Subject: Wind generator for cruising yachts

Hello,

We equip cruising yachts. At anchor our customers run the engine to charge their 48 V batteries, and they want a small wind generator on a pole at the stern that does it unattended. We expect to sell 2,000 a year.

It should put at least 250 W into the battery in a 12 m/s wind, and start charging by 4 m/s. Above 12 m/s more output is welcome but not needed. A boat at anchor swings through any number of full turns, always the same way if the tide wants it. The machine must also come through gusts of 60 knots (31 m/s) with nobody aboard. The crew should see from the deck at night whether there is enough wind to charge.

The pole is ours: stainless tube, 48.3 mm outside with a 2 mm wall, sawn square, with the boat's cable inside. It may be pushed sideways at its top with 300 N at most. Seen from above, everything that turns must stay within a circle of 1.3 m round the pole. One person lifts the machine on and off, so it may weigh 8 kg without the pole, and it must come off with ordinary hand tools and no soldering. It lives in salt spray, needs IP54 to IEC 60529, and must not corrode where it meets the pole.

Our charge controller stays below deck. It takes AC or DC on up to three leads, charges from 24 V peak upward, and can short or open those leads within 20 ms. You may specify its settings.

The works cost should stay under 550 euros, without pole and controller. A foundry for marine fittings, with its own machine shop, will make it. Its largest press closes with 1,500 kN, and two fitters do the assembly.

Please tell us what you propose.

Kind regards

# The design

**What the wind offers, and what it threatens**

At 12 m/s the wind carries 0.5 × 1.225 × 12³ = 1,058 W per m². If 27% of that reaches the battery, 250 W needs 0.88 m², a rotor 1.06 m across. At 4 m/s the same area holds under 40 W, so drag decides when charging starts.

The gale sets the other load case. A rotor of about 1 m² left running in 31 m/s pushes on the pole with roughly 0.5 × 1.225 × 31² × 1.05 × 0.8 = 490 N, and the pole allows 300 N. The rotor must therefore be stalled in a storm, not merely survive it.

**A rotor ahead of the pole**

A vertical-axis drag rotor needs no steering, but at about 15% it would need 1.6 m²: 1.3 m wide and 1.2 m tall. That is hard to build within 8 kg. A rotor behind the pole steers itself, but each blade then passes through the pole's wake on every turn. I choose an upwind rotor with a fixed fin.

The rotor is 1,156 mm across, 1.05 m². Its tips run 113 mm ahead of the pole's axis, so the yaw circle is 2 × √(578² + 113²) = 1,178 mm. Three blades rather than two keep the resistance to yawing even through each turn.

The fin offers about 0.037 m² beyond the boom. In 4 m/s across it, that gives some 0.4 N at 350 mm, or 0.14 N m, against about 0.02 N m of brush drag.

**Direct drive, wound for the controller**

A gearbox would allow a smaller alternator, but its drag comes out of those 40 W. The magnets turn with the hub instead: twelve poles inside a stator of 36 slots. Each magnet is skewed by about one slot against cogging.

The design point is 1,390 rpm in 13.5 m/s, which is 139 Hz. With 114 turns a phase and an estimated 0.435 mWb a pole, a phase gives 4.44 × 139 × 114 × 0.435 mWb × 0.955 = 29 V. Two phases together reach 24 V peak at 470 rpm, where the controller begins to charge.

**A brake without brake parts**

A friction brake or a hinged, furling tail adds joints that must still work after years in salt. The controller can short the leads, so the alternator becomes the brake. With 0.55 mH a phase and 0.0335 V s of flux linkage (rms), the short holds at most 3 × 6 × 0.0335² / (2 × 0.00055) = 18.4 N m, five times the running torque of 3.7 N m. The magnets are 6 mm thick for this.

I ask the controller to short at 7 A or 1,420 rpm, and when the battery is full. It may let go only after the crawling rotor's current has stayed under 0.6 A for ten minutes. Stalled blades present about 0.09 m²; in 31 m/s they push with some 70 N. If 31 m/s catches the rotor running, the relay asked for below must hold it to about 1,500 rpm. Its blades then move at 49 m/s, the root mean square over their area, and push with about 0.5 × 1.225 × (49² + 31²) × 0.09 × 1.3 = 240 N. I design for 250 N, 83 N a blade. That leaves little room for the guessed 1.3, so the thrust must be measured before release.

**Keeping half a millimetre of air**

The magnets' sleeve is 80.95 mm across in a stator bore of 82, which leaves 0.52 mm a side. With the bearings in one casting and the stator in another, their joint would eat into that gap. So the front cover carries both: two 6203 bearings and the stator's front half, in seats turned in one chucking. The stator's projecting half then centres the whole unit in the body.

**Endless turning, with the current still flowing**

A hanging cable would wind up. Three bronze slip rings stand on the fixed yaw shaft, and three copper-graphite brushes travel with the head. A rectifier in the head would save one ring, but put semiconductors and their heat up the pole; the controller accepts AC anyway.

One 6007 bearing carries the head. Even the 490 N of a rotor running free, 72 mm above its middle, would tilt it with about 35 N m. A quick swing adds the spinning rotor's gyroscopic moment, which I still have to work out for bearing and blades. The leads run down through the hollow shaft and a gland that grips each one, to an M23 plug inside the pole.

**Meeting a stainless pole**

A split aluminium clamp with four M5 screws squeezes an EPDM insert round the tube. The rubber also covers the tube's end, so the two metals never touch.

**Castings for this foundry**

The body is frame, skin, boom and fin in one piece. Seen from the side it covers about 70,000 mm²; pressure die casting at 60 MPa would need 4.2 MN, nearly three times what the press has. Its hollow also widens behind the mouth, so no solid core could be drawn. It is sand cast in A356 with a 3.5 mm wall.

Front cover, yaw shaft and clamp cap are gravity die cast in A356. The hub, 126.6 mm across, needs about 0.75 MN and suits pressure die casting in A380. All are powder coated.

**Six thousand blades a year**

Hand-laid carbon would be lighter. At an hour a blade, though, it would occupy more than three people, which the cost aim rules out. The blades are pressed from plies of sheet moulding compound round a foam core. They weigh about 240 g each with the core.

At 1,800 rpm a blade pulls with 0.24 kg × 0.21 m × 188.5² = 1.8 kN. Two steel bushes in its root stand in sockets in the hub and take that pull. They also carry the screws' clamping load past the laminate, which would creep under it. That the root bears pull and bending together for years isn't shown; it needs a fatigue sum and a load test.

**Water, salt and a lamp**

Sealing the head completely would trap condensation. It drains instead through two 4 mm holes with felt wicks, and a cast gutter keeps water off the yaw bearing. The shaft has no rubbing seal at the front beyond the bearings' own; a collar flings spray off. A blue lamp under the body, fed from two phases by a small potted board, lights from the 24 V at which charging starts.

**Bought parts**

Bearings, circlips, keys, screws, O-ring, gland, connector, lamp and its grommet are catalogue parts.

**Bench units for two fitters**

1. The stator is wound, varnished and shrunk into the warm cover. Bearings and spacers follow.
2. Magnets are glued on unmagnetised, so they need no force to handle. The rotor is balanced, magnetised whole and pressed through the bearings, which guide it before it reaches the stator.
3. Yaw bearing, lamp, wired yaw shaft and brush gear go into the body.
4. The alternator lies beside the body's mouth while its three leads are connected. It then goes straight in, on three screws.
5. On the pole, the plug is joined and the clamp tightened. The hub with its blades follows, then the nose.

**Check against the brief**

- 250 W at 12 m/s: to be tested. Scaling 420 W at 13.5 m/s by the cube of the speed gives 295 W. But gusts past 14 m/s are common in such a wind, and each stops charging for at least ten minutes. The controller's settings must be reworked for that first.
- Charging by 4 m/s: to be tested. I estimate that the rotor starts at about 3 m/s, but charging needs 470 rpm, with the tips at seven times a 4 m/s wind.
- Endless turning: met; no wire crosses the yaw joint.
- 60 knots unattended: not met as drawn, and still to be tested. This is the main weak spot. The head has no speed limit of its own, so it must never run with open leads, and by estimate a rotor already free above 1,700 rpm in 35 m/s cannot be stalled by the short. Charging also stops at about 14 m/s. The head therefore needs a latching relay between winding and brushes that shorts the phases by itself at 1,500 rpm, even with the leads open. I still have to work out contacts that close on about 50 A a phase, a trip circuit fed by the winding alone, room for both in the head, and how the latch lets go after the storm, when the controller can no longer read the crawling rotor's current. Its speed in a gust has to be tested, and it adds cost.
- 300 N on the pole: not met without the relay, as a rotor running free in 60 knots can push with 490 N. The stalled rotor's 70 N is well within it. The 240 N estimated for a gust that catches the rotor running, with the relay fitted, is still to be tested.
- Lamp visible from the deck: to be tested. Not met while the leads are shorted: it is then dark even if the wind would do. Unless the buyer accepts that, the crew needs a wind signal that works then too.
- 48.3 mm pole: met. The plug in its foam buffer is 36 mm across, in a bore of 44.3.
- 1.3 m circle: met, 1,178 mm.
- 8 kg: met by the present model. The budget is 6.8 kg, and the pressed blades may bring it to 7.1. With the relay it must be weighed again.
- Hand tools, no soldering: met, with four clamp screws and one plug. First short the leads and tie a blade.
- IP54: to be tested.
- Corrosion at the pole: the insert separates the metals; life in salt is to be tested.
- 550 euros: not costed. The sand-cast body, pressed blades and catalogue parts serve it.
- 1,500 kN press: met, by the hub's 0.75 MN.
- Two fitters, 2,000 a year: not shown. At under 2,000 hours a year each, they have less than two hours a machine. The bench units serve that, but each must be timed, above all the stator with its 18 coils and 36 lacings.

The model that follows has no relay yet. I won't release the machine until it has one and its thrust in a gust has been measured.

design.py (build123d, millimetres) builds the pieces and their assembly, and ends with product, the parts list, where each made piece names the folder of its shop programs. Its other words: bodies: what moves as one, the first standing still; joins: how the copies of a body hold; joints: a tree, each at 0 in the pose drawn; holds_by: the pair that keeps a setting, or hand, or load; flexible: thin and springy; stops: copies that meet at the end of a range; springs: their two ends; order: each copy with the way it comes from, and how far; show: about six seconds of the product at work; stands: false if it is held, hung or bolted down; mounted: what a wall, door or bench holds; slack: loose by nature, but captive; in_place: wound, tied or threaded where it sits; carries: the load of its use; yearly: how many are made in a year; spec: the ratings, loads, sizes and flows of such a product; tools: tool points with their payload; harnesses: wires and cables with their ends, holds and runs, cut to length. Part 1 of 3:

FILE: design.py
"""Marine wind generator, 420 W, 48 V: upwind, three blades, direct drive, free yaw."""

import functools
import math

from build123d import *


# Sizes that end in _X or _Z count from where the shaft crosses the pole's axis; +x is upwind.
SHAFT_HEIGHT = 900
ROTOR_ANGLE = 39
CLAMP_ANGLE = 150
THIRDS = (0, 120, 240)
LEAD_IN, EDGE, RIB_DRAFT, RIB_SINK, MOULD_DRAFT, MOULD_FILLET = 0.5, 0.3, 3, 0.05, 0.6, 0.8

# Body: rows of x, half width, bottom, top
JOINT_X, BODY_D = 50, 142
HULL = [
    (JOINT_X, BODY_D / 2, -BODY_D / 2, BODY_D / 2), (20, 70.5, -69.5, 71.5), (-12, 67, -65.5, 71), (-45, 61.5, -58, 69),
    (-80, 53.5, -47, 66.5), (-115, 44.5, -34.5, 63.5), (-150, 35.5, -22.5, 60), (-185, 27.5, -12.5, 56.5),
    (-220, 22, -6, 54), (-255, 18, -2, 51.5), (-285, 15.5, 0.5, 49), (-310, 13, 2.5, 46), (-330, 10, 6, 41.5),
    (-343, 6, 11.5, 35), (-350, 1.5, 19, 27),
]
BODY_WALL, CAST_FILLET, CORE_ROUND, CORE_TIP = 3.5, 3, 2.5, 2
RIM_BORE, RIM_X, RIM_RUN = 114, 32, 18
# Neck: rows of z, front, back, half width
NECK_D, NECK_Z = 72, -85
NECK = [
    (NECK_Z, NECK_D / 2, -NECK_D / 2, NECK_D / 2), (-78, 36.5, -37, 36), (-71, 38.5, -40, 37), (-64, 41, -45.5, 38.5),
    (-57, 43, -53, 41), (-50, 44, -62, 44), (-43, 44, -71, 47), (-36, 43, -79, 49.5), (-29, 41, -85, 51),
]
NECK_BLEND = 12
# Fin: corners as x, z, radius
FIN = [(-200, 0, 0), (-403, 0, 5), (-367, 60, 30), (-495, 288, 8), (-380, 283, 55), (-198, 71, 110), (-95, 61, 0), (-95, 30, 0)]
FIN_T, FIN_EDGE = 4.5, 1.5
# The fillet from boom to fin: at each x, the half width at which it leaves the boom
FIN_BLEND = {-115: 2, -150: 5, -185: 8.5, -220: 9.5, -255: 9, -285: 8.5, -310: 7.5, -330: 5.5, -343: 2.5}
BLEND_SINK = 0.35
LAMP_X, LAMP_Z, LAMP_TILT, LAMP_D, LAMP_FLANGE = -72, -49.5, 18, 5, 10.5
LAMP_HOLE, LAMP_DEPTH, GROMMET_GRIP, GROMMET_BEAD, GROMMET_BORE, GROMMET_WAIST = 8, 5, 3.2, 9.6, 4.4, 8.4
# The head drains and breathes through a felt wick on each side of the stator; a gutter and its lip keep condensate off the yaw bearing
GUTTER_R, GUTTER_Z, GUTTER_W, GUTTER_DEPTH, GUTTER_DRAFT = 33, -57.5, 5, 3.5, 15
DRAIN_D, DRAIN_TILT, DRAIN_L, COVER_DRAIN_X, WICK_D, WICK_L, WICK_SINK = 4, 45, 15, 68.5, 4.5, 8, 1

# Front cover and shaft bearings (ISO 15, 6203)
COVER_X, COVER_D, COVER_EDGE, COVER_PCD, COVER_SCREW_X = 84, 138, 4.5, 131, 76.5
COVER_WALL, COVER_MOUTH, COVER_TAP, COVER_DRILL = 3.5, 117, 11, 14
COVER_RIB, COVER_RIB_H, COVER_RIB_R = 4, 13, 43
SNOUT_X, SNOUT_D, SNOUT_ROOT_D, BOSS_ROOT_D, COVER_FILLET = 89.5, 42, 43, 53, 1.5
SHAFT_D, BEARING_D, BEARING_W, RACE_D, SEAL_T = 17, 40, 12, 24.4, 1
FRONT_BEARING_X, REAR_BEARING_X, BOSS_X, BOSS_D, LIP_D = 69, 49, 44, 50, 34
SPACER_X, LIP_X = REAR_BEARING_X + BEARING_W, FRONT_BEARING_X + BEARING_W
JOURNAL_GRIP, SPACER_PLAY = 0.005, 0.1  # journal k5, housing J7: the bearings keep about 0.01 of their clearance
O_RING_CORD, O_RING_DEPTH, O_RING_WIDTH = 1.5, 1.15, 2
# Circlips: groove diameter, other diameter, thickness, groove width
COVER_CLIP = (42.5, 35, 1.75, 1.85)  # DIN 472 40
NECK_CLIP = (65, 54, 2, 2.15)  # DIN 472 62
YAW_CLIP = (33, 40.8, 1.5, 1.6)  # DIN 471 35
SHAFT_CLIP = (16.2, 20.8, 1, 1.1)  # DIN 471 17

# Alternator: 12 poles of N42SH, 36 slots, 114 turns a phase in star; 0.435 mWb a pole gives 29.3 V a phase at 1390 rpm (139 Hz).
# It is the brake too, and its magnets are thick for that: a phase has 0.55 mH and, warm and with its brush, 0.35 ohm.
STATOR_X, STACK, STATOR_D, STATOR_BORE = 35, 30, 120, 82
STATOR_GRIP, STATOR_PLAY, STACK_PLAY = 0.1, 0.1, 0.5
STACK_LEADS, STACK_LEAD_ANGLE = (1.5, 1), 30  # at its back and its front
SLOTS, TOOTH, SLOT_MOUTH, SLOT_IN, SLOT_OUT = 36, 3.8, 2.2, 42, 54.5
HALF_PITCH = math.pi / SLOTS
SLOT_ROUND = (SLOT_OUT * math.sin(HALF_PITCH) - TOOTH / 2) / (1 + math.sin(HALF_PITCH))
LINER_T, LINER_CUFF, WEDGE_T, WEDGE_W = 0.25, 2, 1, 3
COILS, COIL_SPAN, COIL_R, COIL_END = SLOTS // 2, 3 * 360 / SLOTS, 49.2, 13.5
# Half of a coil's head: rows of angle from the slot, shift outward, height over the core, lean, depth and width
COIL_HEAD = [
    (0, 0, 2.2, 0, 10.6, 4.4), (0.3, 1.7, 4.3, 8, 8.4, 5.7), (1.7, 3.1, 7, 33, 5.9, 6.8), (5.5, 3.1, 9.5, 68, 5.6, 6.6),
    (10, 2.5, 10.2, 86, 5.6, 6.6), (COIL_SPAN / 2, 0, 10.2, 90, 6, 6.6),
]
COIL_ANGLES = [195 + 360 * k / COILS for k in range(COILS)]
TAIL_ANGLE, TAIL_SHIFT = 7, 2.8  # where a coil's wire starts and ends
LACING_Z, LACING_LOOP, LACING_D = 8.8, (12.5, 8.9, 3), 0.6
POLES, MAGNET_D, MAGNET_BORE, MAGNET_W, MAGNET_SKEW = 12, 80, 68, 15, 6.8
MAGNET_GLUE, BAND_GLUE, BAND_T = 0.04, 0.075, 0.4  # the gaps under and over the magnets take 0.015 of nickel and the glue
CAGE_BORE, CAGE_T, CAGE_PEG_L, CAGE_PEG_D, CAGE_ANGLE = 64, 2, 3, 2.4, 20.2
CARRIER_D = MAGNET_BORE - 2 * MAGNET_GLUE
CARRIER_BORE, CARRIER_WEB, CARRIER_HUB_D, FORGE_DRAFT, FORGE_FILLET = 60, 3.5, 28, 5, 3
SHAFT_BACK_X, CARRIER_X, SHOULDER_X, SHOULDER_D, SHAFT_END_X = 23.5, 27, 46, 23, 137
THREAD_D, THREAD_PITCH, THREAD_X, RELIEF_D, RELIEF_W = 16, 1.5, 114, 13.7, 3
CARRIER_GRIP, HUB_PLAY, JOURNAL_X, UNDERCUT_D, UNDERCUT_W = 0.02, 0.03, LIP_X + 1, 16.6, 2
SOCKET, SOCKET_DEPTH, SOCKET_DRILL, SOCKET_DRILL_DEPTH, SOCKET_MOUTH = 6.1, 7, 6.2, 10, 8  # for a 6 mm hex key
CENTRE_D = 4
KEY, KEY_SEAT, KEYWAY_TOP, HUB_KEY_L, CARRIER_KEY_L = 5, 5.5, 10.8, 18, 16  # DIN 6885 A

# Hub and blades; at 1800 rpm each blade pulls on its seat with 1.8 kN
HUB_X, SEAT_X, HUB_D, HUB_RIM, HUB_RIM_DRAFT = 88, 112, 126.6, 6, 10
HUB_H = SEAT_X - HUB_X
HUB_WALL, HUB_BOSS_D, HUB_NOSE_D, HUB_FILLET, HUB_CORNER, SPANNER_D = 3, 29, 27, 1, 2.5, 38
# Lips and tang have the same draft, and 0.25 between them, of which powder and lacquer take 0.16
SEAT_W, SEAT_T, SEAT_R, SEAT_LIP, SEAT_DRAFT = 27.5, 5, 59.6, 6, 4
HUB_RIB, HUB_RING_D, ARM_ANGLE, GUSSET_SPREAD, GUSSET_W, GUSSET_H = 2.2, 72, 68, 13, 3.6, 17
KEYS = [((CARRIER_X + SHOULDER_X) / 2, CARRIER_KEY_L), ((HUB_X + SEAT_X) / 2, HUB_KEY_L)]
# Rings on the shaft: outside, bore, length
INNER_SPACER = (SHOULDER_D, SHAFT_D + SPACER_PLAY, FRONT_BEARING_X - SPACER_X)
OUTER_SPACER = (BEARING_D - SPACER_PLAY, LIP_D, FRONT_BEARING_X - SPACER_X)
FLINGER_D, FLINGER_X, DRIP_X, DRIP_W, DRIP_D = LIP_D - 1, LIP_X + 1.5, LIP_X + 3.25, 2, 28
ROTOR_D, ROOT_R = 1156, 68.5
TANG_W, TANG_T, TANG_OFFSET, TANG_END, TANG_SINK, TANG_SEAT, TANG_HOLE = 28, 14, 12, 60, 6, 14.4, 10.1
# Two bushes in each tang stand in sockets of 10 H7 in the hub
BUSH_D, BUSH_PLAY, BUSH_BORE, BUSH_SPIGOT, BUSH_FLANGE_D, BUSH_FLANGE_T, BUSH_EDGE = 10, 0.04, 6.2, 2, 14, 1.6, 0.2
BUSH_L = TANG_T - TANG_SINK + BUSH_SPIGOT
# The tang, and the cuff into which it flares: middle ahead of the blade's axis and upwind of its seat, width, height, slope, edge radii
TANG = (TANG_OFFSET, TANG_T / 2, TANG_W, TANG_T, 0, 1.5, 4)
CUFF, CUFF_END = (8, 6, 40, 16.5, 27, 4.5, 5), 70
SPAR_X, SPAR_W, SPAR_END, SPAR_TIP = 8, 36, 140, 1.5
BLADE_HOLES = [(TANG_OFFSET, 28.5), (TANG_OFFSET, 46.5)]
# Blade: rows of radius, leading edge ahead of the blade's axis and upwind of its seat, chord, twist, thickness
BLADE = [
    (50, 43, 30, 100, 32, 15.5), (116, 40.5, 23, 85, 19.5, 11.5), (182, 37, 17.5, 73.5, 12, 9), (248, 33.5, 13.5, 64.5, 7.5, 7.6),
    (314, 30, 10.5, 57, 5, 6.6), (380, 27, 8, 50, 3.5, 5.4), (446, 23.5, 5.5, 43, 2.5, 3.9), (512, 20, 3, 36.5, 2, 2.8),
    (ROTOR_D / 2, 17, 0.5, 30, 1.5, 2),
]
TIP_ROUND, FLARE, FLARE_END = 14, 13, 150
CAMBER, TRAILING_EDGE, BLADE_SKIN, ROOT_PLIES, ROOT_WALL = 0.03, 1.2, 1.25, 1.2, 4
# The foam core lies between these parts of the chord, row by row
CORE_CHORDS = [(0.025, 0.9), (0.035, 0.83), (0.05, 0.76), (0.07, 0.7), (0.1, 0.63), (0.16, 0.53)]
PEG_D, PEG_CHORDS = 4, (0.1, 0.72)

# Nose cone: radius and x of the points that control its outline
NOSE_X, NOSE_TIP_X, NOSE_WALL = 85.5, 191, 2.2
NOSE = [(66, NOSE_X), (64, 121), (47, 164), (23, NOSE_TIP_X), (0, NOSE_TIP_X)]
WINDOW_ANGLE, WINDOW_SPANS, WINDOW_X = 79, (46, 44), 130  # its middle, its span at the rim and at the brow, its end
BROW = [(WINDOW_X, 19, 64.5), (135, 18.5, 57.5), (147, 17.5, 44)]  # x, half width, height over the shaft
BROW_DEPTH, BROW_ROUND, BROW_BLEND = 16, 13, 3
BARB, BARB_LAND, BARB_PLAY, BARB_RETURN, BARB_ANGLE, BARB_MID = 0.7, 0.3, 0.3, 40, 16, WINDOW_ANGLE - 60
NOSE_RIB, NOSE_RIB_L, NOSE_RIB_H, NOSE_RIB_SLANT = 1.2, 15, 45, 45
TENON_R, TENON_SPREAD, TENON_W, TENON_L, TENON_TIP, TENON_HOLE = 56.8, 32, 3.9, 5, (2.8, 1), 4.2
TENONS = [Rot(0, 0, BARB_MID + angle + side * TENON_SPREAD) * Location((TENON_R, 0), -side * NOSE_RIB_SLANT)
          for angle in THIRDS for side in (-1, 1)]

# Yaw joint (ISO 15, 6007) and clamp for a 48.3 tube (EN ISO 1127)
YAW_D, YAW_BEARING_D, YAW_BEARING_W, YAW_RACE_D, YAW_BEARING_Z = 35, 62, 14, 43.6, -79
NECK_BORE, YAW_SHOULDER_D, DAM_D, DAM_Z = 54, 42, 60, -82.5
NECK_GRIP, YAW_PLAY = 0.02, 0.02  # neck N7; journal g6, which slides in by hand
YAW_CLIP_Z = YAW_BEARING_Z + YAW_BEARING_W
YAW_TOP_Z, YAW_TOP_D, YAW_BORE, SET_SCREW_Z, FLAT_R, FLAT_W = -42, 33, 18.5, -49, 11.5, 5
CLAMP_Z, CLAMP_H, CLAMP_ROOF, CLAMP_BORE, CLAMP_GAP = -86, 74, 10, 58, 2
CLAMP_END_Z, ROOF_Z = CLAMP_Z - CLAMP_H, CLAMP_Z - CLAMP_ROOF
CLAMP_SCREWS = [(y, z) for z in (-117, -149) for y in (-35.5, 35.5)]
EAR_D, EAR_END, EAR_SEAT, EAR_DOME, EAR_BLEND, CAP_GAP, DIE_DRAFT = 12, 18, 10.5, 5, 1.5, 1, 2
EAR_TAP, EAR_DRILL = 11, 13.5
POLE_D = 48.3
POLE_WALL, INSERT_LIP, INSERT_SQUEEZE = 2, 3, 1.3
GLAND_D, GLAND_PITCH, GLAND_THREAD, GLAND_TAP, GLAND_FLATS = 20, 1.5, 9, 13, 24  # M20 x 1.5 to EN 62444
GLAND_SEAL, GLAND_SQUEEZE = 1.5, 0.3
GLAND_L, GLAND_BORE, GLAND_GRIP = 24, 13.5, 10  # the grip is the length of its three-hole seal
GLAND_Z = ROOF_Z - GLAND_SEAL + GLAND_SQUEEZE

# Slip rings and brush gear
RING_D, RING_BORE, RING_W, RING_PITCH, RING_Z = 30, 25, 9, 12, -22
RING_ROWS = (-RING_PITCH, 0, RING_PITCH)
RING_FOOT_Z = RING_Z - RING_PITCH - RING_W / 2
SLEEVE_BORE, SLEEVE_PLUG, SLEEVE_PLAY, SLEEVE_SLOT, SLEEVE_DRAFT, LAND_D = 19.6, 14, 0.1, 4.8, 1, 29
BRUSH_W, BRUSH_H, BRUSH_L, BRUSH_PLAY, BRUSH_LIFT = 6, 8, 14, 0.3, 4
HOLDER_X, HOLDER_W, HOLDER_H, HOLDER_T = -46, 65, 39.5, 3
BOX_L, BOX_WALL, STRIP_PLAY = 29.5, 2.6, 0.6
HOLDER_SCREWS = [(-37, 12), (37, 12)]
LUG_SIZE, LUG_SEAT, LUG_STOCK, LUG_NOSE, LUG_L = 12, 20, 2, 5, 36
SPRING_D, SPRING_WIRE, SPRING_FREE = 5.5, 0.4, 36
BRUSH_X = -RING_D / 2 - BRUSH_L
KEEPER_D = 1.5  # a pin through the boxes holds the brushes lifted while the holder is fitted
KEEPER_OUT = (KEEPER_D - RING_D) / 2 - BRUSH_LIFT - HOLDER_X
STRIP_T, STRIP_W, STUD_Y, BARREL_OFFSET, BARREL_TOP, PALM_T = 1, 9, 21, 7.5, 14, 0.8
STRIP_Y, STRIP_L, STRIP_CORNER, STRIP_HOLE, STRIP_EYE, SENSE_Y, SENSE_HOLE = 9, 33, 1, 3.2, 3.2, -4.5, 1
# Barriers give each phase a bay behind the holder, and one before it with room for a nut driver: middle, length, thickness, root and tip
BARRIERS = [(STRIP_Y, STRIP_L + 1, RING_PITCH - STRIP_W - STRIP_PLAY, 0, -15), (STUD_Y + 1, 16, 1.5, HOLDER_T, 16)]
# A brush's insulated pigtail runs through the spring and the strip's eye, and loops back to the strip inside its bay
PIGTAIL_D, PIGTAIL_DEPTH, PIGTAIL_R, PIGTAIL_SLACK = 1.5, 4, 8, 4
BOARD_W, BOARD_H, BOARD_T, BOARD_Y, BOARD_STAND, BOARD_HOLES = 22, 32, 1.6, -18, 5.5, (-13, 13)
BOARD_HOLE, BOARD_PEG, BOARD_POST = 2.2, 2, 3.4
HEADER_Y, HEADER_Z = -6.7, -6  # the lamp's header on the board
# The lamp board's parts: place and angle, then length, width and height with their solder
BOARD_PARTS = {
    "D1": ((7, 6), 90, (6.6, 3.1, 2.5)), "C1": ((-0.5, 2), 180, (7, 5.5, 2)), "R1": ((7, -0.5), 270, (4.1, 1.8, 0.9)),
    "R2": ((7, -6.5), 270, (5.9, 2.7, 1.3)), "R3": ((1.5, -6.5), 90, (5.9, 2.7, 1.3)), "R4": ((-1.6, -6), 270, (2.9, 1.5, 0.8)),
    "J2": ((HEADER_Y, HEADER_Z), 90, (7.6, 6.5, 7.6)),
}
TRAY_W, TRAY_H, TRAY_PLAY, POTTING_H = 31.5, 12, 0.6, 11
BOARD_CORNER, PHASE_PADS = 2, [(2.1, 8), (-2.1, 8)]
HEADER_PITCH, HEADER_TAIL = 2.5, (2, 2)  # JST XA; a pin's soldered tail is so thick and so long
HEADER_PINS = [(HEADER_Y, HEADER_Z + side * HEADER_PITCH / 2) for side in (-1, 1)]

# Wiring; a place is x, y, z and the way in which the wires run there
LINK_LIFT, LINK_SHIFT, LINK_TURN, LINK_RISE = 1.6, 2, -0.1, 0.35  # how a link lies on the coil heads, and leaves its own
PHASE_D, LOOM_D = 2.6, 5.9  # a phase lead, and the three in their glass sleeve
LOOM_TIES = (0, -1, -2)  # the coils to whose heads the leads and the star point are tied
LOOM_X, LOOM_RISE = STATOR_X - COIL_END - LOOM_D / 2, 0.25  # the leads lie on the coil heads, and rise from the last tie
TIE_W, TIE_T, TIE_SPAN, TIE_L = 2.5, 0.6, 7.2, 13.2
STAR_ANGLE, STAR_SHIFT = COIL_ANGLES[1] - 4, -3.5
ARCH_X, ARCH_ANGLES = 12, (120, 85, 50)  # the service loop over the slip rings
PHASE_FORK = (0, 42, -14), (-0.7, -0.5, -0.5)  # where the glass sleeve ends
LEAD_D, LEAD_R, LEAD_RISE, LEAD_SLANT, LEAD_BEND = 3.8, 3.5, 2, 45, 18  # an output lead as the seals squeeze it, and how it leaves its ring
GRIP_Z, BRAID_Z = GLAND_Z - GLAND_L + GLAND_GRIP / 2, -145
CONNECTOR_Z, CONNECTOR_D, CONNECTOR_BODY_D, CONNECTOR_L = -300, 28, 24, 64  # M23
BUFFER_D, BUFFER_BORE, BUFFER_L, BUFFER_Z = 36, 23, 22, CONNECTOR_Z - 40
WIRE_HOLE = 1.2  # for the lamp board's supply wires
LAMP_LEG, LAMP_PITCH = 4, 2.5
LAMP_DAB = (-69, -26, -37.5), (0.2, -0.85, 0.45)  # sealant holds the lamp's lead to the body's wall
HOOK_Y, HOOK_D, HOOK_EYE, HOOK_THROAT, HOOK_MOUTH = -39, 8, 2.6, 1.8, 1.2  # for the lamp's lead
CLIP_X, CLIP_Y, CLIP_Z, CLIP_REACH, CLIP_W, CLIP_T, CLIP_BORE = 4, 39.5, 12, 9.5, 10, 1.2, 5.5
CLIP_R = CLIP_BORE / 2 + CLIP_T
# The body's lugs for brush holder and clip, and their spot faces: x, y, z
LUGS = [*[(HOLDER_X, y, RING_Z + z) for y, z in HOLDER_SCREWS], (CLIP_X, CLIP_Y, CLIP_Z)]
SPOT_FACES = [*LUGS, (CLIP_X, CLIP_Y + CLIP_REACH / 2, CLIP_Z)]

# Standard parts, and the holes for them
M4, M5, M3_HOLE, M4_HOLE, M5_HOLE, M5_SEAT, M5_CORE, M6_HOLE = 4, 5, 3.4, 4.5, 5.5, 10, 4.2, 6.6
NUT_H, WAVE_T, M4_WASHER_T, M16_WASHER_T, LOCK_T, SET_SCREW_L = 2.4, 0.5, 0.8, 3, 0.6, 5
# Under each blade nut a thick washer (DIN 7349) spreads the screw's 6 kN over a nylon one, at 32 MPa; that is too thin to settle over 0.02
SPREADER_D, M6_WASHER_BORE, SPREADER_T, ISOLATOR_T = 17, 6.4, 3, 0.5
# A conical washer (DIN 6796), 2 high when free, follows that and keeps nine tenths of the preload
CONICAL_D, CONICAL_T, CONICAL_H = 14, 1.5, 1.7

UP = (Align.CENTER, Align.CENTER, Align.MIN)
DOWN = (Align.CENTER, Align.CENTER, Align.MAX)
LAMP_PLANE = Plane((LAMP_X, 0, LAMP_Z), x_dir=(0, 1, 0), z_dir=Vector(0, 0, -1).rotate(Axis.Y, LAMP_TILT))
DRAIN_PLANE = Plane((-GUTTER_R, 0, GUTTER_Z), x_dir=(0, 1, 0), z_dir=Vector(0, 0, -1).rotate(Axis.Y, DRAIN_TILT))
COVER_DRAIN_PLANE = Plane((0, -RIM_BORE / 2, COVER_DRAIN_X - JOINT_X), x_dir=(1, 0, 0), z_dir=(0, -1, 0))


def outline(corners, plane=Plane.XY):
    """A polygon; a third number rounds that corner."""
    with BuildSketch(plane) as sketch:
        Polygon(*[corner[:2] for corner in corners], align=None)
        for u, v, *radius in corners:
            if radius and radius[0]:
                fillet(sketch.vertices().sort_by_distance((u, v, 0))[0], radius[0])
    return sketch.sketch


def both_sides(flank):
    return flank + [(-across, *rest) for across, *rest in reversed(flank)]


def half_section(corners, zero=0):
    """Radius and height of what is revolved about Z; zero is the height of the piece's origin."""
    return outline([(r, z - zero, *rest) for r, z, *rest in corners], Plane.XZ)


def ring(outer, inner):
    with BuildSketch() as sketch:
        Circle(outer / 2)
        Circle(inner / 2, mode=Mode.SUBTRACT)
    return sketch.sketch


def tube(outer, inner, length):
    with BuildPart() as part:
        extrude(ring(outer, inner), amount=length)
    return part.part


def turned_ring(outer, inner, length):
    with BuildPart() as part:
        add(tube(outer, inner, length))
        chamfer(part.edges().filter_by(GeomType.CIRCLE), EDGE)
    return part.part


def rib_section(floor, width, height, root):
    """A drafted rib that hangs from a floor, with fillets at its root; it runs along X."""
    foot, tip = floor + RIB_SINK, width / 2 - lean(height, RIB_DRAFT)
    flank = [(width, floor + 1), (width, foot), (width / 2, foot, root), (tip, floor - height, 2 * EDGE)]
    return outline(both_sides(flank), Plane.YZ)


def drafted(sketch, height, foot, angle=DIE_DRAFT):
    """A wall that is as sketched at that height, and widens toward its foot."""
    plane = Plane((0, 0, height), z_dir=(0, 0, height - foot))
    with BuildPart() as part:
        extrude(Pos(0, 0, height) * sketch, amount=abs(height - foot), dir=-plane.z_dir)
        draft(part.faces().filter_by(Plane.XY, reverse=True), plane, angle)
    return part.part


def corners_on(sketch, *diameters):
    return [v for v in sketch.vertices() if any(math.isclose(2 * math.hypot(v.X, v.Y), d, abs_tol=0.01) for d in diameters)]


def lean(length, angle):
    return length * math.tan(math.radians(angle))


def drill_point(diameter, angle=140):
    return lean(diameter / 2, 90 - angle / 2)


# ---------------------------------------------------------------- body and cover


def hull_section(x, half_width, bottom, top, inset=0):
    with BuildSketch(Plane((x, 0, (bottom + top) / 2), x_dir=(0, 0, 1), z_dir=(1, 0, 0))) as sketch:
        Ellipse((top - bottom) / 2 - inset, half_width - inset)
    return sketch.sketch


def neck_section(z, front, back, half_width):
    with BuildSketch(Plane(((front + back) / 2, 0, z))) as sketch:
        Ellipse((front - back) / 2, half_width)
    return sketch.sketch


def blend_section(x, half_width, bottom, top):
    """Two arcs, each tangent to boom and fin just under their skin."""
    wide, high, face = (size - BLEND_SINK for size in (half_width, (top - bottom) / 2, FIN_T / 2))
    y, middle = FIN_BLEND[x], (top + bottom) / 2
    foot = high * math.sqrt(1 - (y / wide) ** 2)
    normal = Vector(y / wide**2, foot / high**2).normalized()
    radius = (y - face) / (1 - normal.X)
    crest = foot + radius * normal.Y
    with BuildSketch(Plane.YZ.offset(x) * Pos(0, middle)) as sketch:
        with BuildLine():
            RadiusArc((y, foot), (face, crest), radius)
            Line((face, crest), (-face, crest))
            RadiusArc((-face, crest), (-y, foot), radius)
            Polyline((-y, foot), (-y, foot - 2), (y, foot - 2), (y, foot))
        make_face()
    return sketch.sketch


@functools.cache
def body_outside():
    """Hull, neck and fin as the pattern has them, parted on the fin's plane."""
    with BuildPart() as fin:
        extrude(outline(FIN, Plane.XZ), amount=FIN_T / 2, both=True)
        fillet(fin.edges().filter_by(Axis.Y, reverse=True), FIN_EDGE)
    with BuildPart() as part:
        loft([hull_section(*row) for row in HULL])
        loft([neck_section(*row) for row in NECK])
        fillet([e for e in part.edges() if all(NECK_Z + 5 < (e @ t).Z < NECK[-1][0] for t in (0, 0.5, 1))], NECK_BLEND)
        add(fin.part)
        loft([blend_section(*row) for row in HULL if row[0] in FIN_BLEND])
    return part.part


@functools.cache
def body_room():
    """The hollow that the sand core leaves: blunt at the tail, and clear of the stator's rim, the yaw boss and the lugs."""
    lip, bank, floor = GUTTER_R - GUTTER_W / 2, GUTTER_R + GUTTER_W / 2, GUTTER_Z - GUTTER_DEPTH
    with BuildPart() as part:
        loft([hull_section(*row, BODY_WALL) for row in HULL[:-2]])
        fillet(part.edges().sort_by(Axis.X)[0], CORE_TIP)
        rim = [(JOINT_X, RIM_BORE / 2), (RIM_X, RIM_BORE / 2, CAST_FILLET), (RIM_X - RIM_RUN, BODY_D / 2), (JOINT_X, BODY_D / 2)]
        revolve(outline(rim), Axis.X, mode=Mode.SUBTRACT)
        # the gutter runs round the yaw boss, and lies lower than all of the floor
        revolve(half_section([(0, NECK_Z), (GUTTER_R, NECK_Z), (GUTTER_R, YAW_TOP_Z), (0, YAW_TOP_Z)]), Axis.Z, mode=Mode.SUBTRACT)
        revolve(half_section([
            (0, GUTTER_Z), (lip - lean(GUTTER_DEPTH, GUTTER_DRAFT), GUTTER_Z, 1), (lip, floor, CAST_FILLET), (bank, floor, CAST_FILLET),
            (bank + lean(RING_Z - floor, GUTTER_DRAFT), RING_Z), (0, RING_Z)]), Axis.Z)
        for x, y, z in LUGS:
            side = math.copysign(1, y)
            with BuildSketch(Plane((x - (LUG_SIZE - LUG_STOCK) / 2, y - side * LUG_NOSE, z), (1, 0, 0), (0, side, 0))):
                RectangleRounded(LUG_SIZE + LUG_STOCK, LUG_SIZE, CAST_FILLET)
            extrude(amount=LUG_L, mode=Mode.SUBTRACT)
            fillet(part.edges(Select.NEW), CORE_ROUND)
    return part.part


def make_body():
    seat, bore = (STATOR_D + STATOR_PLAY) / 2, (YAW_BEARING_D - NECK_GRIP) / 2
    groove, groove_z = NECK_CLIP[0] / 2, YAW_BEARING_Z - NECK_CLIP[3]
    seal, seal_x, floor_x = STATOR_D / 2 + O_RING_WIDTH, JOINT_X - O_RING_DEPTH, STATOR_X - STACK_PLAY
    with BuildPart() as part:
        add(body_outside())
        add(body_room(), mode=Mode.SUBTRACT)
        # stator register with the O-ring's recess; the stack stays off its floor, so that the joint faces close
        register = [(floor_x, 0), (floor_x, seat), (seal_x - EDGE, seat), (seal_x, seat + EDGE), (seal_x, seal), (JOINT_X, seal), (JOINT_X, 0)]
        revolve(outline(register), Axis.X, mode=Mode.SUBTRACT)
        # yaw bearing seat, circlip groove and shoulder
        revolve(half_section([
            (0, NECK_Z), (bore + LEAD_IN, NECK_Z), (bore, NECK_Z + LEAD_IN), (bore, groove_z), (groove, groove_z),
            (groove, YAW_BEARING_Z), (bore, YAW_BEARING_Z), (bore, YAW_CLIP_Z), (NECK_BORE / 2, YAW_CLIP_Z),
            (NECK_BORE / 2, YAW_TOP_Z), (0, YAW_TOP_Z)]), Axis.Z, mode=Mode.SUBTRACT)
        # M5 for the cover, M4 for the brush holder and the leads' clip
        for diameter, depth in ((M5, COVER_TAP), (M5_CORE, COVER_DRILL)):
            with BuildSketch(Plane.YZ.offset(JOINT_X)):
                with PolarLocations(COVER_PCD / 2, 3, 90):
                    Circle(diameter / 2)
            extrude(amount=-depth, mode=Mode.SUBTRACT)
        with Locations([Plane.YZ.offset(x) * Pos(y, z) for x, y, z in LUGS]):
            Cylinder(M4 / 2, LUG_SIZE, align=DOWN, mode=Mode.SUBTRACT)
        with Locations([Plane.YZ.offset(x) * Pos(y, z) for x, y, z in SPOT_FACES]):
            Cylinder(LUG_SEAT / 2, 2 * LUG_STOCK, align=UP, mode=Mode.SUBTRACT)
        # hole for the charge lamp
        with Locations(LAMP_PLANE):
            Cylinder(LAMP_HOLE / 2, 2 * LAMP_HOLE, mode=Mode.SUBTRACT)
        # the gutter drains into the neck's lee, which is also the low side when the boat heels
        with Locations(DRAIN_PLANE):
            Cylinder(DRAIN_D / 2, DRAIN_L, align=UP, mode=Mode.SUBTRACT)
    return part.part


def cover_shell():
    """Rim, floor, bearing boss and ribs; the snout reaches into the hub and sheds the rain that runs down the face."""
    floor_x, boss = COVER_X - COVER_WALL, BOSS_D / 2
    rib = rib_section(floor_x - JOINT_X, COVER_RIB, COVER_RIB_H + 2, COVER_FILLET)
    slope = [(boss - 1, floor_x + 1), (COVER_RIB_R + 1, floor_x + 1), (boss - 1, floor_x - COVER_RIB_H)]
    with BuildPart() as part:
        for angle in THIRDS:
            extrude(rib.rotate(Axis.Z, 90 + angle), amount=RIM_BORE / 2, both=True)
        revolve(half_section(slope, JOINT_X), Axis.Z, mode=Mode.INTERSECT)
        revolve(half_section([
            (BODY_D / 2, JOINT_X), (COVER_D / 2, COVER_X, COVER_EDGE), (SNOUT_ROOT_D / 2, COVER_X, CORE_ROUND),
            (SNOUT_D / 2, SNOUT_X, COVER_FILLET), (LIP_D / 2, SNOUT_X), (LIP_D / 2, BOSS_X), (boss, BOSS_X),
            (BOSS_ROOT_D / 2, floor_x, CAST_FILLET), (RIM_BORE / 2, floor_x, CAST_FILLET), (COVER_MOUTH / 2, JOINT_X)], JOINT_X), Axis.Z)
    return part.part


def make_front_cover():
    seat, bore = (STATOR_D - STATOR_GRIP) / 2, BEARING_D / 2
    groove, groove_x = COVER_CLIP[0] / 2, REAR_BEARING_X - COVER_CLIP[3]
    with BuildPart() as part:
        add(cover_shell())
        # stator seat
        revolve(half_section([
            (seat + EDGE, JOINT_X), (seat, JOINT_X + EDGE), (seat, STATOR_X + STACK), (SLOT_OUT, STATOR_X + STACK),
            (SLOT_OUT, JOINT_X)], JOINT_X), Axis.Z, mode=Mode.SUBTRACT)
        # bearing seat and circlip groove
        revolve(half_section([
            (0, BOSS_X), (bore + LEAD_IN, BOSS_X), (bore, BOSS_X + LEAD_IN), (bore, groove_x), (groove, groove_x),
            (groove, REAR_BEARING_X), (bore, REAR_BEARING_X), (bore, LIP_X), (0, LIP_X)], JOINT_X), Axis.Z, mode=Mode.SUBTRACT)
        chamfer(part.edges().filter_by(GeomType.CIRCLE).sort_by(SortBy.RADIUS)[-1], LEAD_IN)
        # the screws' heads lie in notches at the front edge
        with Locations((0, 0, COVER_X - JOINT_X)):
            with PolarLocations(COVER_PCD / 2, 3, 90):
                CounterBoreHole(M5_HOLE / 2, M5_SEAT / 2, COVER_X - COVER_SCREW_X)
        # what the collar flings off leaves by a slot under the snout, ahead of the bearing
        with BuildSketch(Plane.XY.offset(FLINGER_X - JOINT_X)):
            with Locations((0, -SNOUT_D / 2)):
                SlotCenterToCenter(SNOUT_ROOT_D - LIP_D, DRAIN_D, rotation=90)
        extrude(amount=SNOUT_X - FLINGER_X, mode=Mode.SUBTRACT)
        # drain of the room before the stator
        with Locations(COVER_DRAIN_PLANE):
            Cylinder(DRAIN_D / 2, DRAIN_L, align=UP, mode=Mode.SUBTRACT)
    return part.part


# ---------------------------------------------------------------- alternator


def slot_outline(inner, inset=0):
    """A slot with a round bottom between parallel teeth, from the radius inner outward."""
    radius = SLOT_ROUND - inset
    near = inner * math.tan(HALF_PITCH) - (TOOTH / 2 + inset) / math.cos(HALF_PITCH)
    outer, far = SLOT_OUT - SLOT_ROUND - radius * math.sin(HALF_PITCH), radius * math.cos(HALF_PITCH)
    with BuildSketch() as sketch:
        with BuildLine():
            Polyline((outer, far), (inner, near), (inner, -near), (outer, -far))
            ThreePointArc((outer, -far), (SLOT_OUT - inset, 0), (outer, far))
        make_face()
    return sketch.sketch


def stator_rim():
    """Its chamfers lead it into the body and into the cover."""
    rim, (back, front) = STATOR_D / 2, STACK_LEADS
    return [(rim - lean(back, STACK_LEAD_ANGLE), 0), (rim, back), (rim, STACK - front), (rim - lean(front, STACK_LEAD_ANGLE), STACK)]


def make_stator_core():
    slot = slot_outline(SLOT_IN)
    with BuildPart() as part:
        revolve(half_section([(STATOR_BORE / 2, 0), *stator_rim(), (STATOR_BORE / 2, STACK)]), Axis.Z)
        with BuildSketch():
            with PolarLocations(0, SLOTS):
                add(slot)
            with PolarLocations(STATOR_BORE / 2, SLOTS):
                Rectangle(4, SLOT_MOUTH)
        extrude(amount=STACK, mode=Mode.SUBTRACT)
    return part.part


def make_slot_liner():
    with BuildPart() as part:
        extrude(slot_outline(SLOT_IN), amount=STACK + 2 * LINER_CUFF)
        extrude(slot_outline(SLOT_IN - 1, LINER_T), amount=STACK + 2 * LINER_CUFF, mode=Mode.SUBTRACT)
    return part.part


def make_slot_wedge():
    with BuildPart() as part:
        Box(WEDGE_T, WEDGE_W, STACK + 2 * LINER_CUFF, align=UP)
    return part.part


def head_section(side, angle, shift, height, tilt, depth, width):
    place = Rot(0, 0, side * (angle - COIL_SPAN / 2)) * Pos(COIL_R + side * shift, 0, STACK + height)
    with BuildSketch(place * Rot(side * (90 - tilt) - 90, 0, 0)) as sketch:
        RectangleRounded(depth, width, 0.45 * min(depth, width))
    return sketch.sketch


def make_stator_coil():
    """19 turns of two 0.8 wires over three teeth. Each head passes outside the coil before it, and inside the next."""
    side = slot_outline(SLOT_IN + WEDGE_T, LINER_T)
    with BuildPart() as part:
        loft([head_section(1, *row) for row in COIL_HEAD] + [head_section(-1, *row) for row in COIL_HEAD[-2::-1]])
        mirror(about=Plane.XY.offset(STACK / 2))
        with BuildSketch(Plane.XY.offset(STACK / 2)):
            with PolarLocations(0, 2, -COIL_SPAN / 2, 2 * COIL_SPAN):
                add(side)
        extrude(amount=STACK / 2 + LINER_CUFF + LEAD_IN, both=True)
    return part.part


def make_shaft():
    rear, journal, front = ((SHAFT_D + fit) / 2 for fit in (CARRIER_GRIP, JOURNAL_GRIP, -HUB_PLAY))
    groove, groove_x, thread, relief_x = SHAFT_CLIP[0] / 2, CARRIER_X - SHAFT_CLIP[3], THREAD_D / 2, THREAD_X - RELIEF_W
    undercut_x, floor_x = REAR_BEARING_X + UNDERCUT_W, SHAFT_END_X - SOCKET_DRILL_DEPTH
    with BuildPart() as part:
        revolve(half_section([
            # centre hole, carrier seat with its circlip groove, shoulder
            (0, SHAFT_BACK_X + drill_point(CENTRE_D, 60)), (CENTRE_D / 2, SHAFT_BACK_X), (rear - LEAD_IN, SHAFT_BACK_X),
            (rear, SHAFT_BACK_X + LEAD_IN), (rear, groove_x), (groove, groove_x), (groove, CARRIER_X), (rear, CARRIER_X),
            (rear, SHOULDER_X), (SHOULDER_D / 2, SHOULDER_X), (SHOULDER_D / 2, REAR_BEARING_X),
            # journal, hub seat, thread
            (UNDERCUT_D / 2, REAR_BEARING_X), (UNDERCUT_D / 2, undercut_x), (journal, undercut_x), (journal, JOURNAL_X),
            (front, JOURNAL_X), (front, relief_x - LEAD_IN), (front - LEAD_IN, relief_x), (RELIEF_D / 2, relief_x),
            (RELIEF_D / 2, THREAD_X), (thread, THREAD_X), (thread, SHAFT_END_X - 1), (thread - 1, SHAFT_END_X),
            # centre hole and the socket's pilot
            (SOCKET_MOUTH / 2, SHAFT_END_X), (SOCKET_DRILL / 2, SHAFT_END_X - drill_point(SOCKET_MOUTH - SOCKET_DRILL, 60)),
            (SOCKET_DRILL / 2, floor_x), (0, floor_x - drill_point(SOCKET_DRILL))], SHAFT_BACK_X), Axis.Z)
        # key seats
        for x, length in KEYS:
            with BuildSketch(Plane.YZ.offset(KEY_SEAT)):
                with Locations((0, x - SHAFT_BACK_X)):
                    SlotOverall(length, KEY, rotation=90)
            extrude(amount=KEY, mode=Mode.SUBTRACT)
        # a hex key holds the shaft against the spanner
        with BuildSketch(Plane.XY.offset(SHAFT_END_X - SHAFT_BACK_X)):
            RegularPolygon(SOCKET / 2, 6, major_radius=False)
        extrude(amount=-SOCKET_DEPTH, mode=Mode.SUBTRACT)
    return part.part


def keyed_bore():
    with BuildSketch() as sketch:
        Circle(SHAFT_D / 2)
        Rectangle(KEYWAY_TOP, KEY, align=(Align.MIN, Align.CENTER))
    return sketch.sketch


def carrier_hollow():
    """The forged room between the carrier's hub and its rim."""
    hub, top = SHOULDER_X - STATOR_X, STACK + 5
    wall = [(CARRIER_BORE / 2 + lean(z - STACK, FORGE_DRAFT), z) for z in (CARRIER_WEB, top)]
    boss = [(CARRIER_HUB_D / 2 - lean(z - hub, FORGE_DRAFT), z) for z in (CARRIER_WEB, top)]
    return half_section([boss[1], (*boss[0], FORGE_FILLET), (*wall[0], FORGE_FILLET), wall[1]])


def make_magnet_carrier():
    """A steel cup that reaches over the cover's bearing boss and closes the magnets' flux."""
    back, hub, bore, boss, rim = CARRIER_X - STATOR_X, SHOULDER_X - STATOR_X, SHAFT_D / 2, CARRIER_HUB_D / 2, CARRIER_D / 2
    with BuildPart() as part:
        revolve(half_section([
            (bore, back), (boss - LEAD_IN, back), (boss, back + LEAD_IN), (boss, 0),
            (rim - EDGE, 0), (rim, EDGE), (rim, STACK - EDGE), (rim - EDGE, STACK), (BOSS_D / 2, STACK),
            (BOSS_D / 2, hub), (bore + LEAD_IN, hub), (bore, hub - LEAD_IN)]), Axis.Z)
        revolve(carrier_hollow(), Axis.Z, mode=Mode.SUBTRACT)
        extrude(keyed_bore(), amount=hub, both=True, mode=Mode.SUBTRACT)
    return part.part


def make_magnet(stock=0):
    """An arc segment, skewed by one slot against cogging; stock is left on both arcs for grinding."""
    half, skew = MAGNET_W / 2, MAGNET_SKEW / 2
    with BuildPart() as part:
        add(tube(MAGNET_D + 2 * stock, MAGNET_BORE - 2 * stock, STACK), rotation=(0, 0, 180))
        # lead-in for the sleeve
        chamfer(part.edges().filter_by(GeomType.CIRCLE).group_by(SortBy.RADIUS)[-1], LEAD_IN + stock)
        plan = [(-half - skew, 0), (half - skew, 0), (half + skew, STACK), (skew - half, STACK)]
        extrude(outline(plan, Plane.YZ), amount=CARRIER_D, dir=(1, 0, 0), mode=Mode.INTERSECT)
    return part.part


def make_magnet_cage():
    """It lies on the carrier's mouth and stops the magnets' ends; its pegs centre it on the rim and space the magnets."""
    with BuildPart() as part:
        add(tube(MAGNET_D, CAGE_BORE, CAGE_T))
        with PolarLocations((MAGNET_BORE + CAGE_PEG_D) / 2, POLES, CAGE_ANGLE):
            Cylinder(CAGE_PEG_D / 2, CAGE_PEG_L, align=DOWN)
        fillet(part.edges().group_by(Axis.Z)[0], EDGE)
    return part.part


def make_magnet_sleeve():
    bore = MAGNET_D + 2 * BAND_GLUE
    return tube(bore + 2 * BAND_T, bore, STACK)


def make_inner_spacer():
    return turned_ring(*INNER_SPACER)


def make_outer_spacer():
    return turned_ring(*OUTER_SPACER)


def make_hub_collar():
    """It bears on the bearing's inner ring; its two lands run close in the cover's snout and fling spray off without friction."""
    bore, nose, land, drip = (SHAFT_D + SPACER_PLAY) / 2, SHOULDER_D / 2, FLINGER_D / 2, DRIP_D / 2
    with BuildPart() as part:
        revolve(half_section([
            (bore, LIP_X), (nose, LIP_X), (nose, FLINGER_X), (land, FLINGER_X), (land, DRIP_X), (drip, DRIP_X),
            (drip, DRIP_X + DRIP_W), (land, DRIP_X + DRIP_W), (land, HUB_X), (bore, HUB_X)], LIP_X), Axis.Z)
        ends = part.faces().sort_by(Axis.Z)
        chamfer(ends[0].edges() + ends[-1].edges(), EDGE)
    return part.part


# ---------------------------------------------------------------- rotor


def hub_arms(inset=0):
    """The three hollow pedestals that carry the blades; each narrows round its tang's heel toward the boss."""
    (x, y), half = BLADE_HOLES[0], SEAT_W / 2 + HUB_WALL - inset
    knee = y - lean(half, 45 / 2)
    arm = outline([(x - half, 0), (x + half - knee, 0), (x + half, knee, half), (x + half, HUB_D / 2), (x - half, HUB_D / 2)])
    with BuildSketch() as sketch:
        with PolarLocations(0, 3):
            add(arm)
        Circle(SEAT_R - inset, mode=Mode.INTERSECT)
        fillet(corners_on(sketch, 2 * (SEAT_R - inset)), HUB_CORNER if inset else HUB_FILLET)
    return sketch.sketch


def hub_crown():
    """Boss, pedestals and the ring that ties them together; lips stand round each blade's seat."""
    top, tie = HUB_H + SEAT_LIP, (HUB_RING_D + HUB_RIB, HUB_RING_D - HUB_RIB)
    with BuildSketch() as plan:
        add(hub_arms())
        with Locations(Rot(0, 0, ARM_ANGLE)):
            Circle(HUB_BOSS_D / 2)
            add(ring(*tie))
        fillet(corners_on(plan, HUB_BOSS_D, *tie), HUB_CORNER)
    with BuildSketch() as seats:
        with PolarLocations(0, 3):
            with Locations(Vector(BLADE_HOLES[0]) + (0, SEAT_R / 2)):
                SlotCenterToCenter(SEAT_R, SEAT_W, rotation=90)
        with Locations(Rot(0, 0, ARM_ANGLE)):
            Circle(SPANNER_D / 2)
        fillet(corners_on(seats, SPANNER_D), HUB_FILLET)
    with BuildPart() as recess:
        add(drafted(seats.sketch, HUB_H, top + 1, SEAT_DRAFT))
        fillet(recess.edges().group_by(Axis.Z)[0], HUB_FILLET)
    with BuildPart() as part:
        add(drafted(plan.sketch, top, HUB_RIM))
        add(recess.part, mode=Mode.SUBTRACT)
    return part.part


def hub_pockets():
    """Each pedestal is cored from behind, with room for the wide washers and for a socket 18 across on the blade's nuts."""
    boss = HUB_BOSS_D + 1
    with BuildSketch() as plan:
        add(hub_arms(HUB_RIB))
        Circle(boss / 2, mode=Mode.SUBTRACT)
        fillet(corners_on(plan, boss), HUB_CORNER)
    with BuildPart() as part:
        add([drafted(face, HUB_H - SEAT_T, 0) for face in plan.faces()])
        fillet(part.edges().group_by(Axis.Z)[-1], MOULD_FILLET)
    return part.part


def hub_rib(section, side_view):
    with BuildPart() as part:
        extrude(section, amount=HUB_D / 2, dir=(1, 0, 0))
        extrude(outline(side_view, Plane.XZ), amount=HUB_BOSS_D, both=True, mode=Mode.INTERSECT)
    return part.part

@functools.cache
def hub_shell():
    """A rimmed disc under the crown, with gussets on its front; the ribs on its back fade out before the cover's snout."""
    rim, nose, tie, floor, middle = HUB_D / 2, HUB_NOSE_D / 2, HUB_RING_D / 2, HUB_RIM - HUB_WALL, HUB_RIM - HUB_WALL / 2
    inside = rim - HUB_WALL
    upright = mirror(rib_section(HUB_RIM, GUSSET_W, GUSSET_H, HUB_FILLET), Plane.XY.offset(HUB_RIM))
    gusset = hub_rib(upright, [(tie, middle), (inside, middle), (tie, HUB_RIM + GUSSET_H)])
    back_rib = hub_rib(rib_section(floor, HUB_RIB, floor - LEAD_IN, HUB_FILLET),
                       [(nose, middle), (tie, 0), (inside + 1, 0), (inside + 1, middle)])
    with BuildPart() as part:
        revolve(half_section([
            (0, 0), (nose, 0), (nose + EDGE, floor, LEAD_IN), (inside - EDGE, floor, HUB_FILLET), (inside, 0), (rim, 0),
            (rim - lean(HUB_RIM, HUB_RIM_DRAFT), HUB_RIM, HUB_FILLET), (0, HUB_RIM)]), Axis.Z)
        add(hub_crown())
        disc = part.faces().filter_by(Plane.XY).filter_by_position(Axis.Z, HUB_RIM - EDGE, HUB_RIM + EDGE)
        fillet(disc.edges().filter_by(lambda edge: not edge.is_closed), HUB_FILLET)
        with PolarLocations(0, 3, ARM_ANGLE + 180):
            add(back_rib)
            with PolarLocations(0, 2, -GUSSET_SPREAD, 4 * GUSSET_SPREAD):
                add(gusset)
        add(hub_pockets(), mode=Mode.SUBTRACT)
    return part.part


def make_hub():
    with BuildPart() as part:
        add(hub_shell())
        extrude(keyed_bore(), amount=HUB_H, mode=Mode.SUBTRACT)
        Cone(SHAFT_D / 2 + LEAD_IN, SHAFT_D / 2, LEAD_IN, align=UP, mode=Mode.SUBTRACT)
        with PolarLocations(0, 3):
            with Locations(BLADE_HOLES):
                Hole(M6_HOLE / 2)
                with Locations((0, 0, HUB_H)):
                    Cylinder(BUSH_D / 2, BUSH_SPIGOT, align=DOWN, mode=Mode.SUBTRACT)
        with Locations(TENONS):
            Hole(TENON_HOLE / 2)
    return part.part


def stations(rows):
    """Three even steps from each row to the next, on a cubic through the four nearest rows."""
    for place in (step / 3 for step in range(3 * len(rows) - 2)):
        near = sorted(range(len(rows)), key=lambda k: abs(k - place))[:4]
        weights = {k: math.prod((place - other) / (k - other) for other in near if other != k) for k in near}
        yield [sum(weight * column[k] for k, weight in weights.items()) for column in zip(*rows)]


def chord_plane(radius, lead, rise, _chord, twist, _thickness):
    """Its origin is the leading edge, and the chord runs along -X."""
    return Plane(Plane.XZ.offset(-radius) * Location((lead, rise), twist))


def camber_point(chord, part):
    return Vector(-part * chord, -4 * CAMBER * chord * part * (1 - part))


def aerofoil(row, core=None):
    """A cambered four-digit section with its hollow side to the wind; with core, that part of the chord inside the skin."""
    radius, _, _, chord, _, thickness = row
    # section and skin both thicken toward the root
    flare = max(0, (FLARE_END - radius) / (FLARE_END - BLADE[0][0])) ** 3
    thickness, skin = thickness + flare * FLARE, BLADE_SKIN + flare * ROOT_PLIES if core else 0
    start, end = core or (0, 1)
    steps = [start + (end - start) * (k / 10) ** 2 for k in range(11)]
    halves = [5 * thickness * (0.2969 * u**0.5 - 0.126 * u - 0.3516 * u**2 + 0.2843 * u**3 - 0.1036 * u**4) + u * TRAILING_EDGE / 2
              for u in steps]
    front, back = ([camber_point(chord, u) + (0, side * (half - skin)) for u, half in zip(steps, halves)] for side in (1, -1))
    with BuildSketch(chord_plane(*row)) as sketch:
        with BuildLine():
            if core:
                add([Edge.make_spline(points, parameters=[(u - start) / (end - start) for u in steps]) for points in (front, back)])
                Line(front[0], back[0])
            else:
                add(Edge.make_spline(front[::-1] + back[1:], parameters=list(range(21))))
            Line(back[-1], front[-1])
        make_face()
    return sketch.sketch


def root_clearance(radius=ROOT_R):
    """The root's leading side hugs the nose cone, its trailing side runs straight, and both have draft from the tang's parting."""
    with BuildPart() as part:
        with BuildSketch(Plane.XY.offset(TANG_T / 2)):
            with Locations((-ROOT_R / 2, 0)):
                SlotCenterToCenter(ROOT_R, 2 * radius)
        extrude(amount=60, both=True, taper=-DIE_DRAFT)
    return part.part


@functools.cache
def make_blade_core():
    """It is forked round the spar, in which the tang runs on between the skins and tapers out.
    The plies centre it from end to end; two pegs, whose ends are sealed with resin, place it in the mould."""
    root = list(stations(BLADE))[1]
    left, right = (SPAR_X + side * SPAR_W / 2 for side in (-1, 1))
    spar = outline([(left, TANG_END), (right, TANG_END), (right, ROOT_R), (SPAR_X, SPAR_END, SPAR_TIP), (left, ROOT_R)])
    with BuildPart() as pegs:
        with BuildSketch(chord_plane(*root)):
            with Locations([camber_point(root[3], u) for u in PEG_CHORDS]):
                Circle(PEG_D / 2)
        extrude(amount=4 * ROOT_WALL, both=True)
        add(root_clearance(), mode=Mode.SUBTRACT)
    with BuildPart() as part:
        loft([aerofoil(row, core) for row, core in zip(stations(BLADE), stations(CORE_CHORDS))])
        add(root_clearance(ROOT_R + ROOT_WALL), mode=Mode.SUBTRACT)
        extrude(spar, amount=SPAR_W, both=True, mode=Mode.SUBTRACT)
        add(pegs.part)
    return part.part


def tang_flank(_middle, _rise, width, height, _slope, back_edge, front_edge):
    """One side of the tang, with draft both ways from its middle."""
    edge = width / 2 - lean(height / 2, SEAT_DRAFT)
    return [(edge, -height / 2, back_edge), (width / 2, 0), (edge, height / 2, front_edge)]


def cuff_rows():
    """The cuff leaves the tang without a kink, and flares into the root like a fillet."""
    return [(TANG_END + part * (CUFF_END - TANG_END), *(start + part**2 * (end - start) for start, end in zip(TANG, CUFF)))
            for part in (step / 4 for step in range(5))]


def tang_section(radius, *row):
    middle, rise, _, _, slope, *_ = row
    corners = [(middle + x, rise + z + lean(x, slope), *edge) for x, z, *edge in both_sides(tang_flank(*row))]
    return outline(corners, Plane.XZ.offset(-radius))


@functools.cache
def blade_outside():
    tip, tip_lead = BLADE[-1][:2]
    heel = Pos(*BLADE_HOLES[0]) * half_section([(0, -TANG_T / 2), *tang_flank(*TANG), (0, TANG_T / 2)], -TANG_T / 2)
    corner = outline([(tip_lead + 2, tip - 25), (tip_lead - 1, tip - 1, TIP_ROUND), (tip_lead - 25, tip + 1), (tip_lead + 9, tip + 9)])
    with BuildPart() as part:
        loft([aerofoil(row) for row in stations(BLADE)])
        add(root_clearance(), mode=Mode.SUBTRACT)
        # the tip's leading corner is round
        extrude(corner, amount=10, both=True, mode=Mode.SUBTRACT)
        # the tang lies in the hub's seat and twists into the flared root
        loft([tang_section(*row) for row in cuff_rows()])
        extrude(tang_section(TANG_END, *TANG), amount=TANG_END - BLADE_HOLES[0][1], dir=(0, -1, 0))
        revolve(heel, Axis((*BLADE_HOLES[0], 0), (0, 0, -1)), 180)
        with Locations([(x, y, TANG_T) for x, y in BLADE_HOLES]):
            Cone(TANG_SEAT / 2, TANG_SEAT / 2 + lean(TANG_SINK, RIB_DRAFT), TANG_SINK, align=DOWN, mode=Mode.SUBTRACT)
    return part.part


def make_blade():
    with BuildPart() as part:
        add(blade_outside())
        with Locations([(x, y, TANG_T) for x, y in BLADE_HOLES]):
            Hole(TANG_HOLE / 2, TANG_T + 1)
        add(make_blade_core(), mode=Mode.SUBTRACT)
    return part.part


def bush_outside():
    """From the foot up to the flange's rim."""
    shank = (BUSH_D - BUSH_PLAY) / 2
    return [(shank - BUSH_EDGE, -BUSH_L), (shank, BUSH_EDGE - BUSH_L), (shank, 0), (BUSH_FLANGE_D / 2, 0)]


def make_blade_bush():
    """Its foot is a dowel that takes the blade's pull, and bears on the socket's floor, so that the screw's load passes the laminate by."""
    bore, flange = BUSH_BORE / 2, BUSH_FLANGE_D / 2
    with BuildPart() as part:
        revolve(half_section([
            *bush_outside(), (flange, BUSH_FLANGE_T - EDGE), (flange - EDGE, BUSH_FLANGE_T), (bore + EDGE, BUSH_FLANGE_T),
            (bore, BUSH_FLANGE_T - EDGE), (bore, BUSH_EDGE - BUSH_L), (bore + BUSH_EDGE, -BUSH_L)]), Axis.Z)
    return part.part
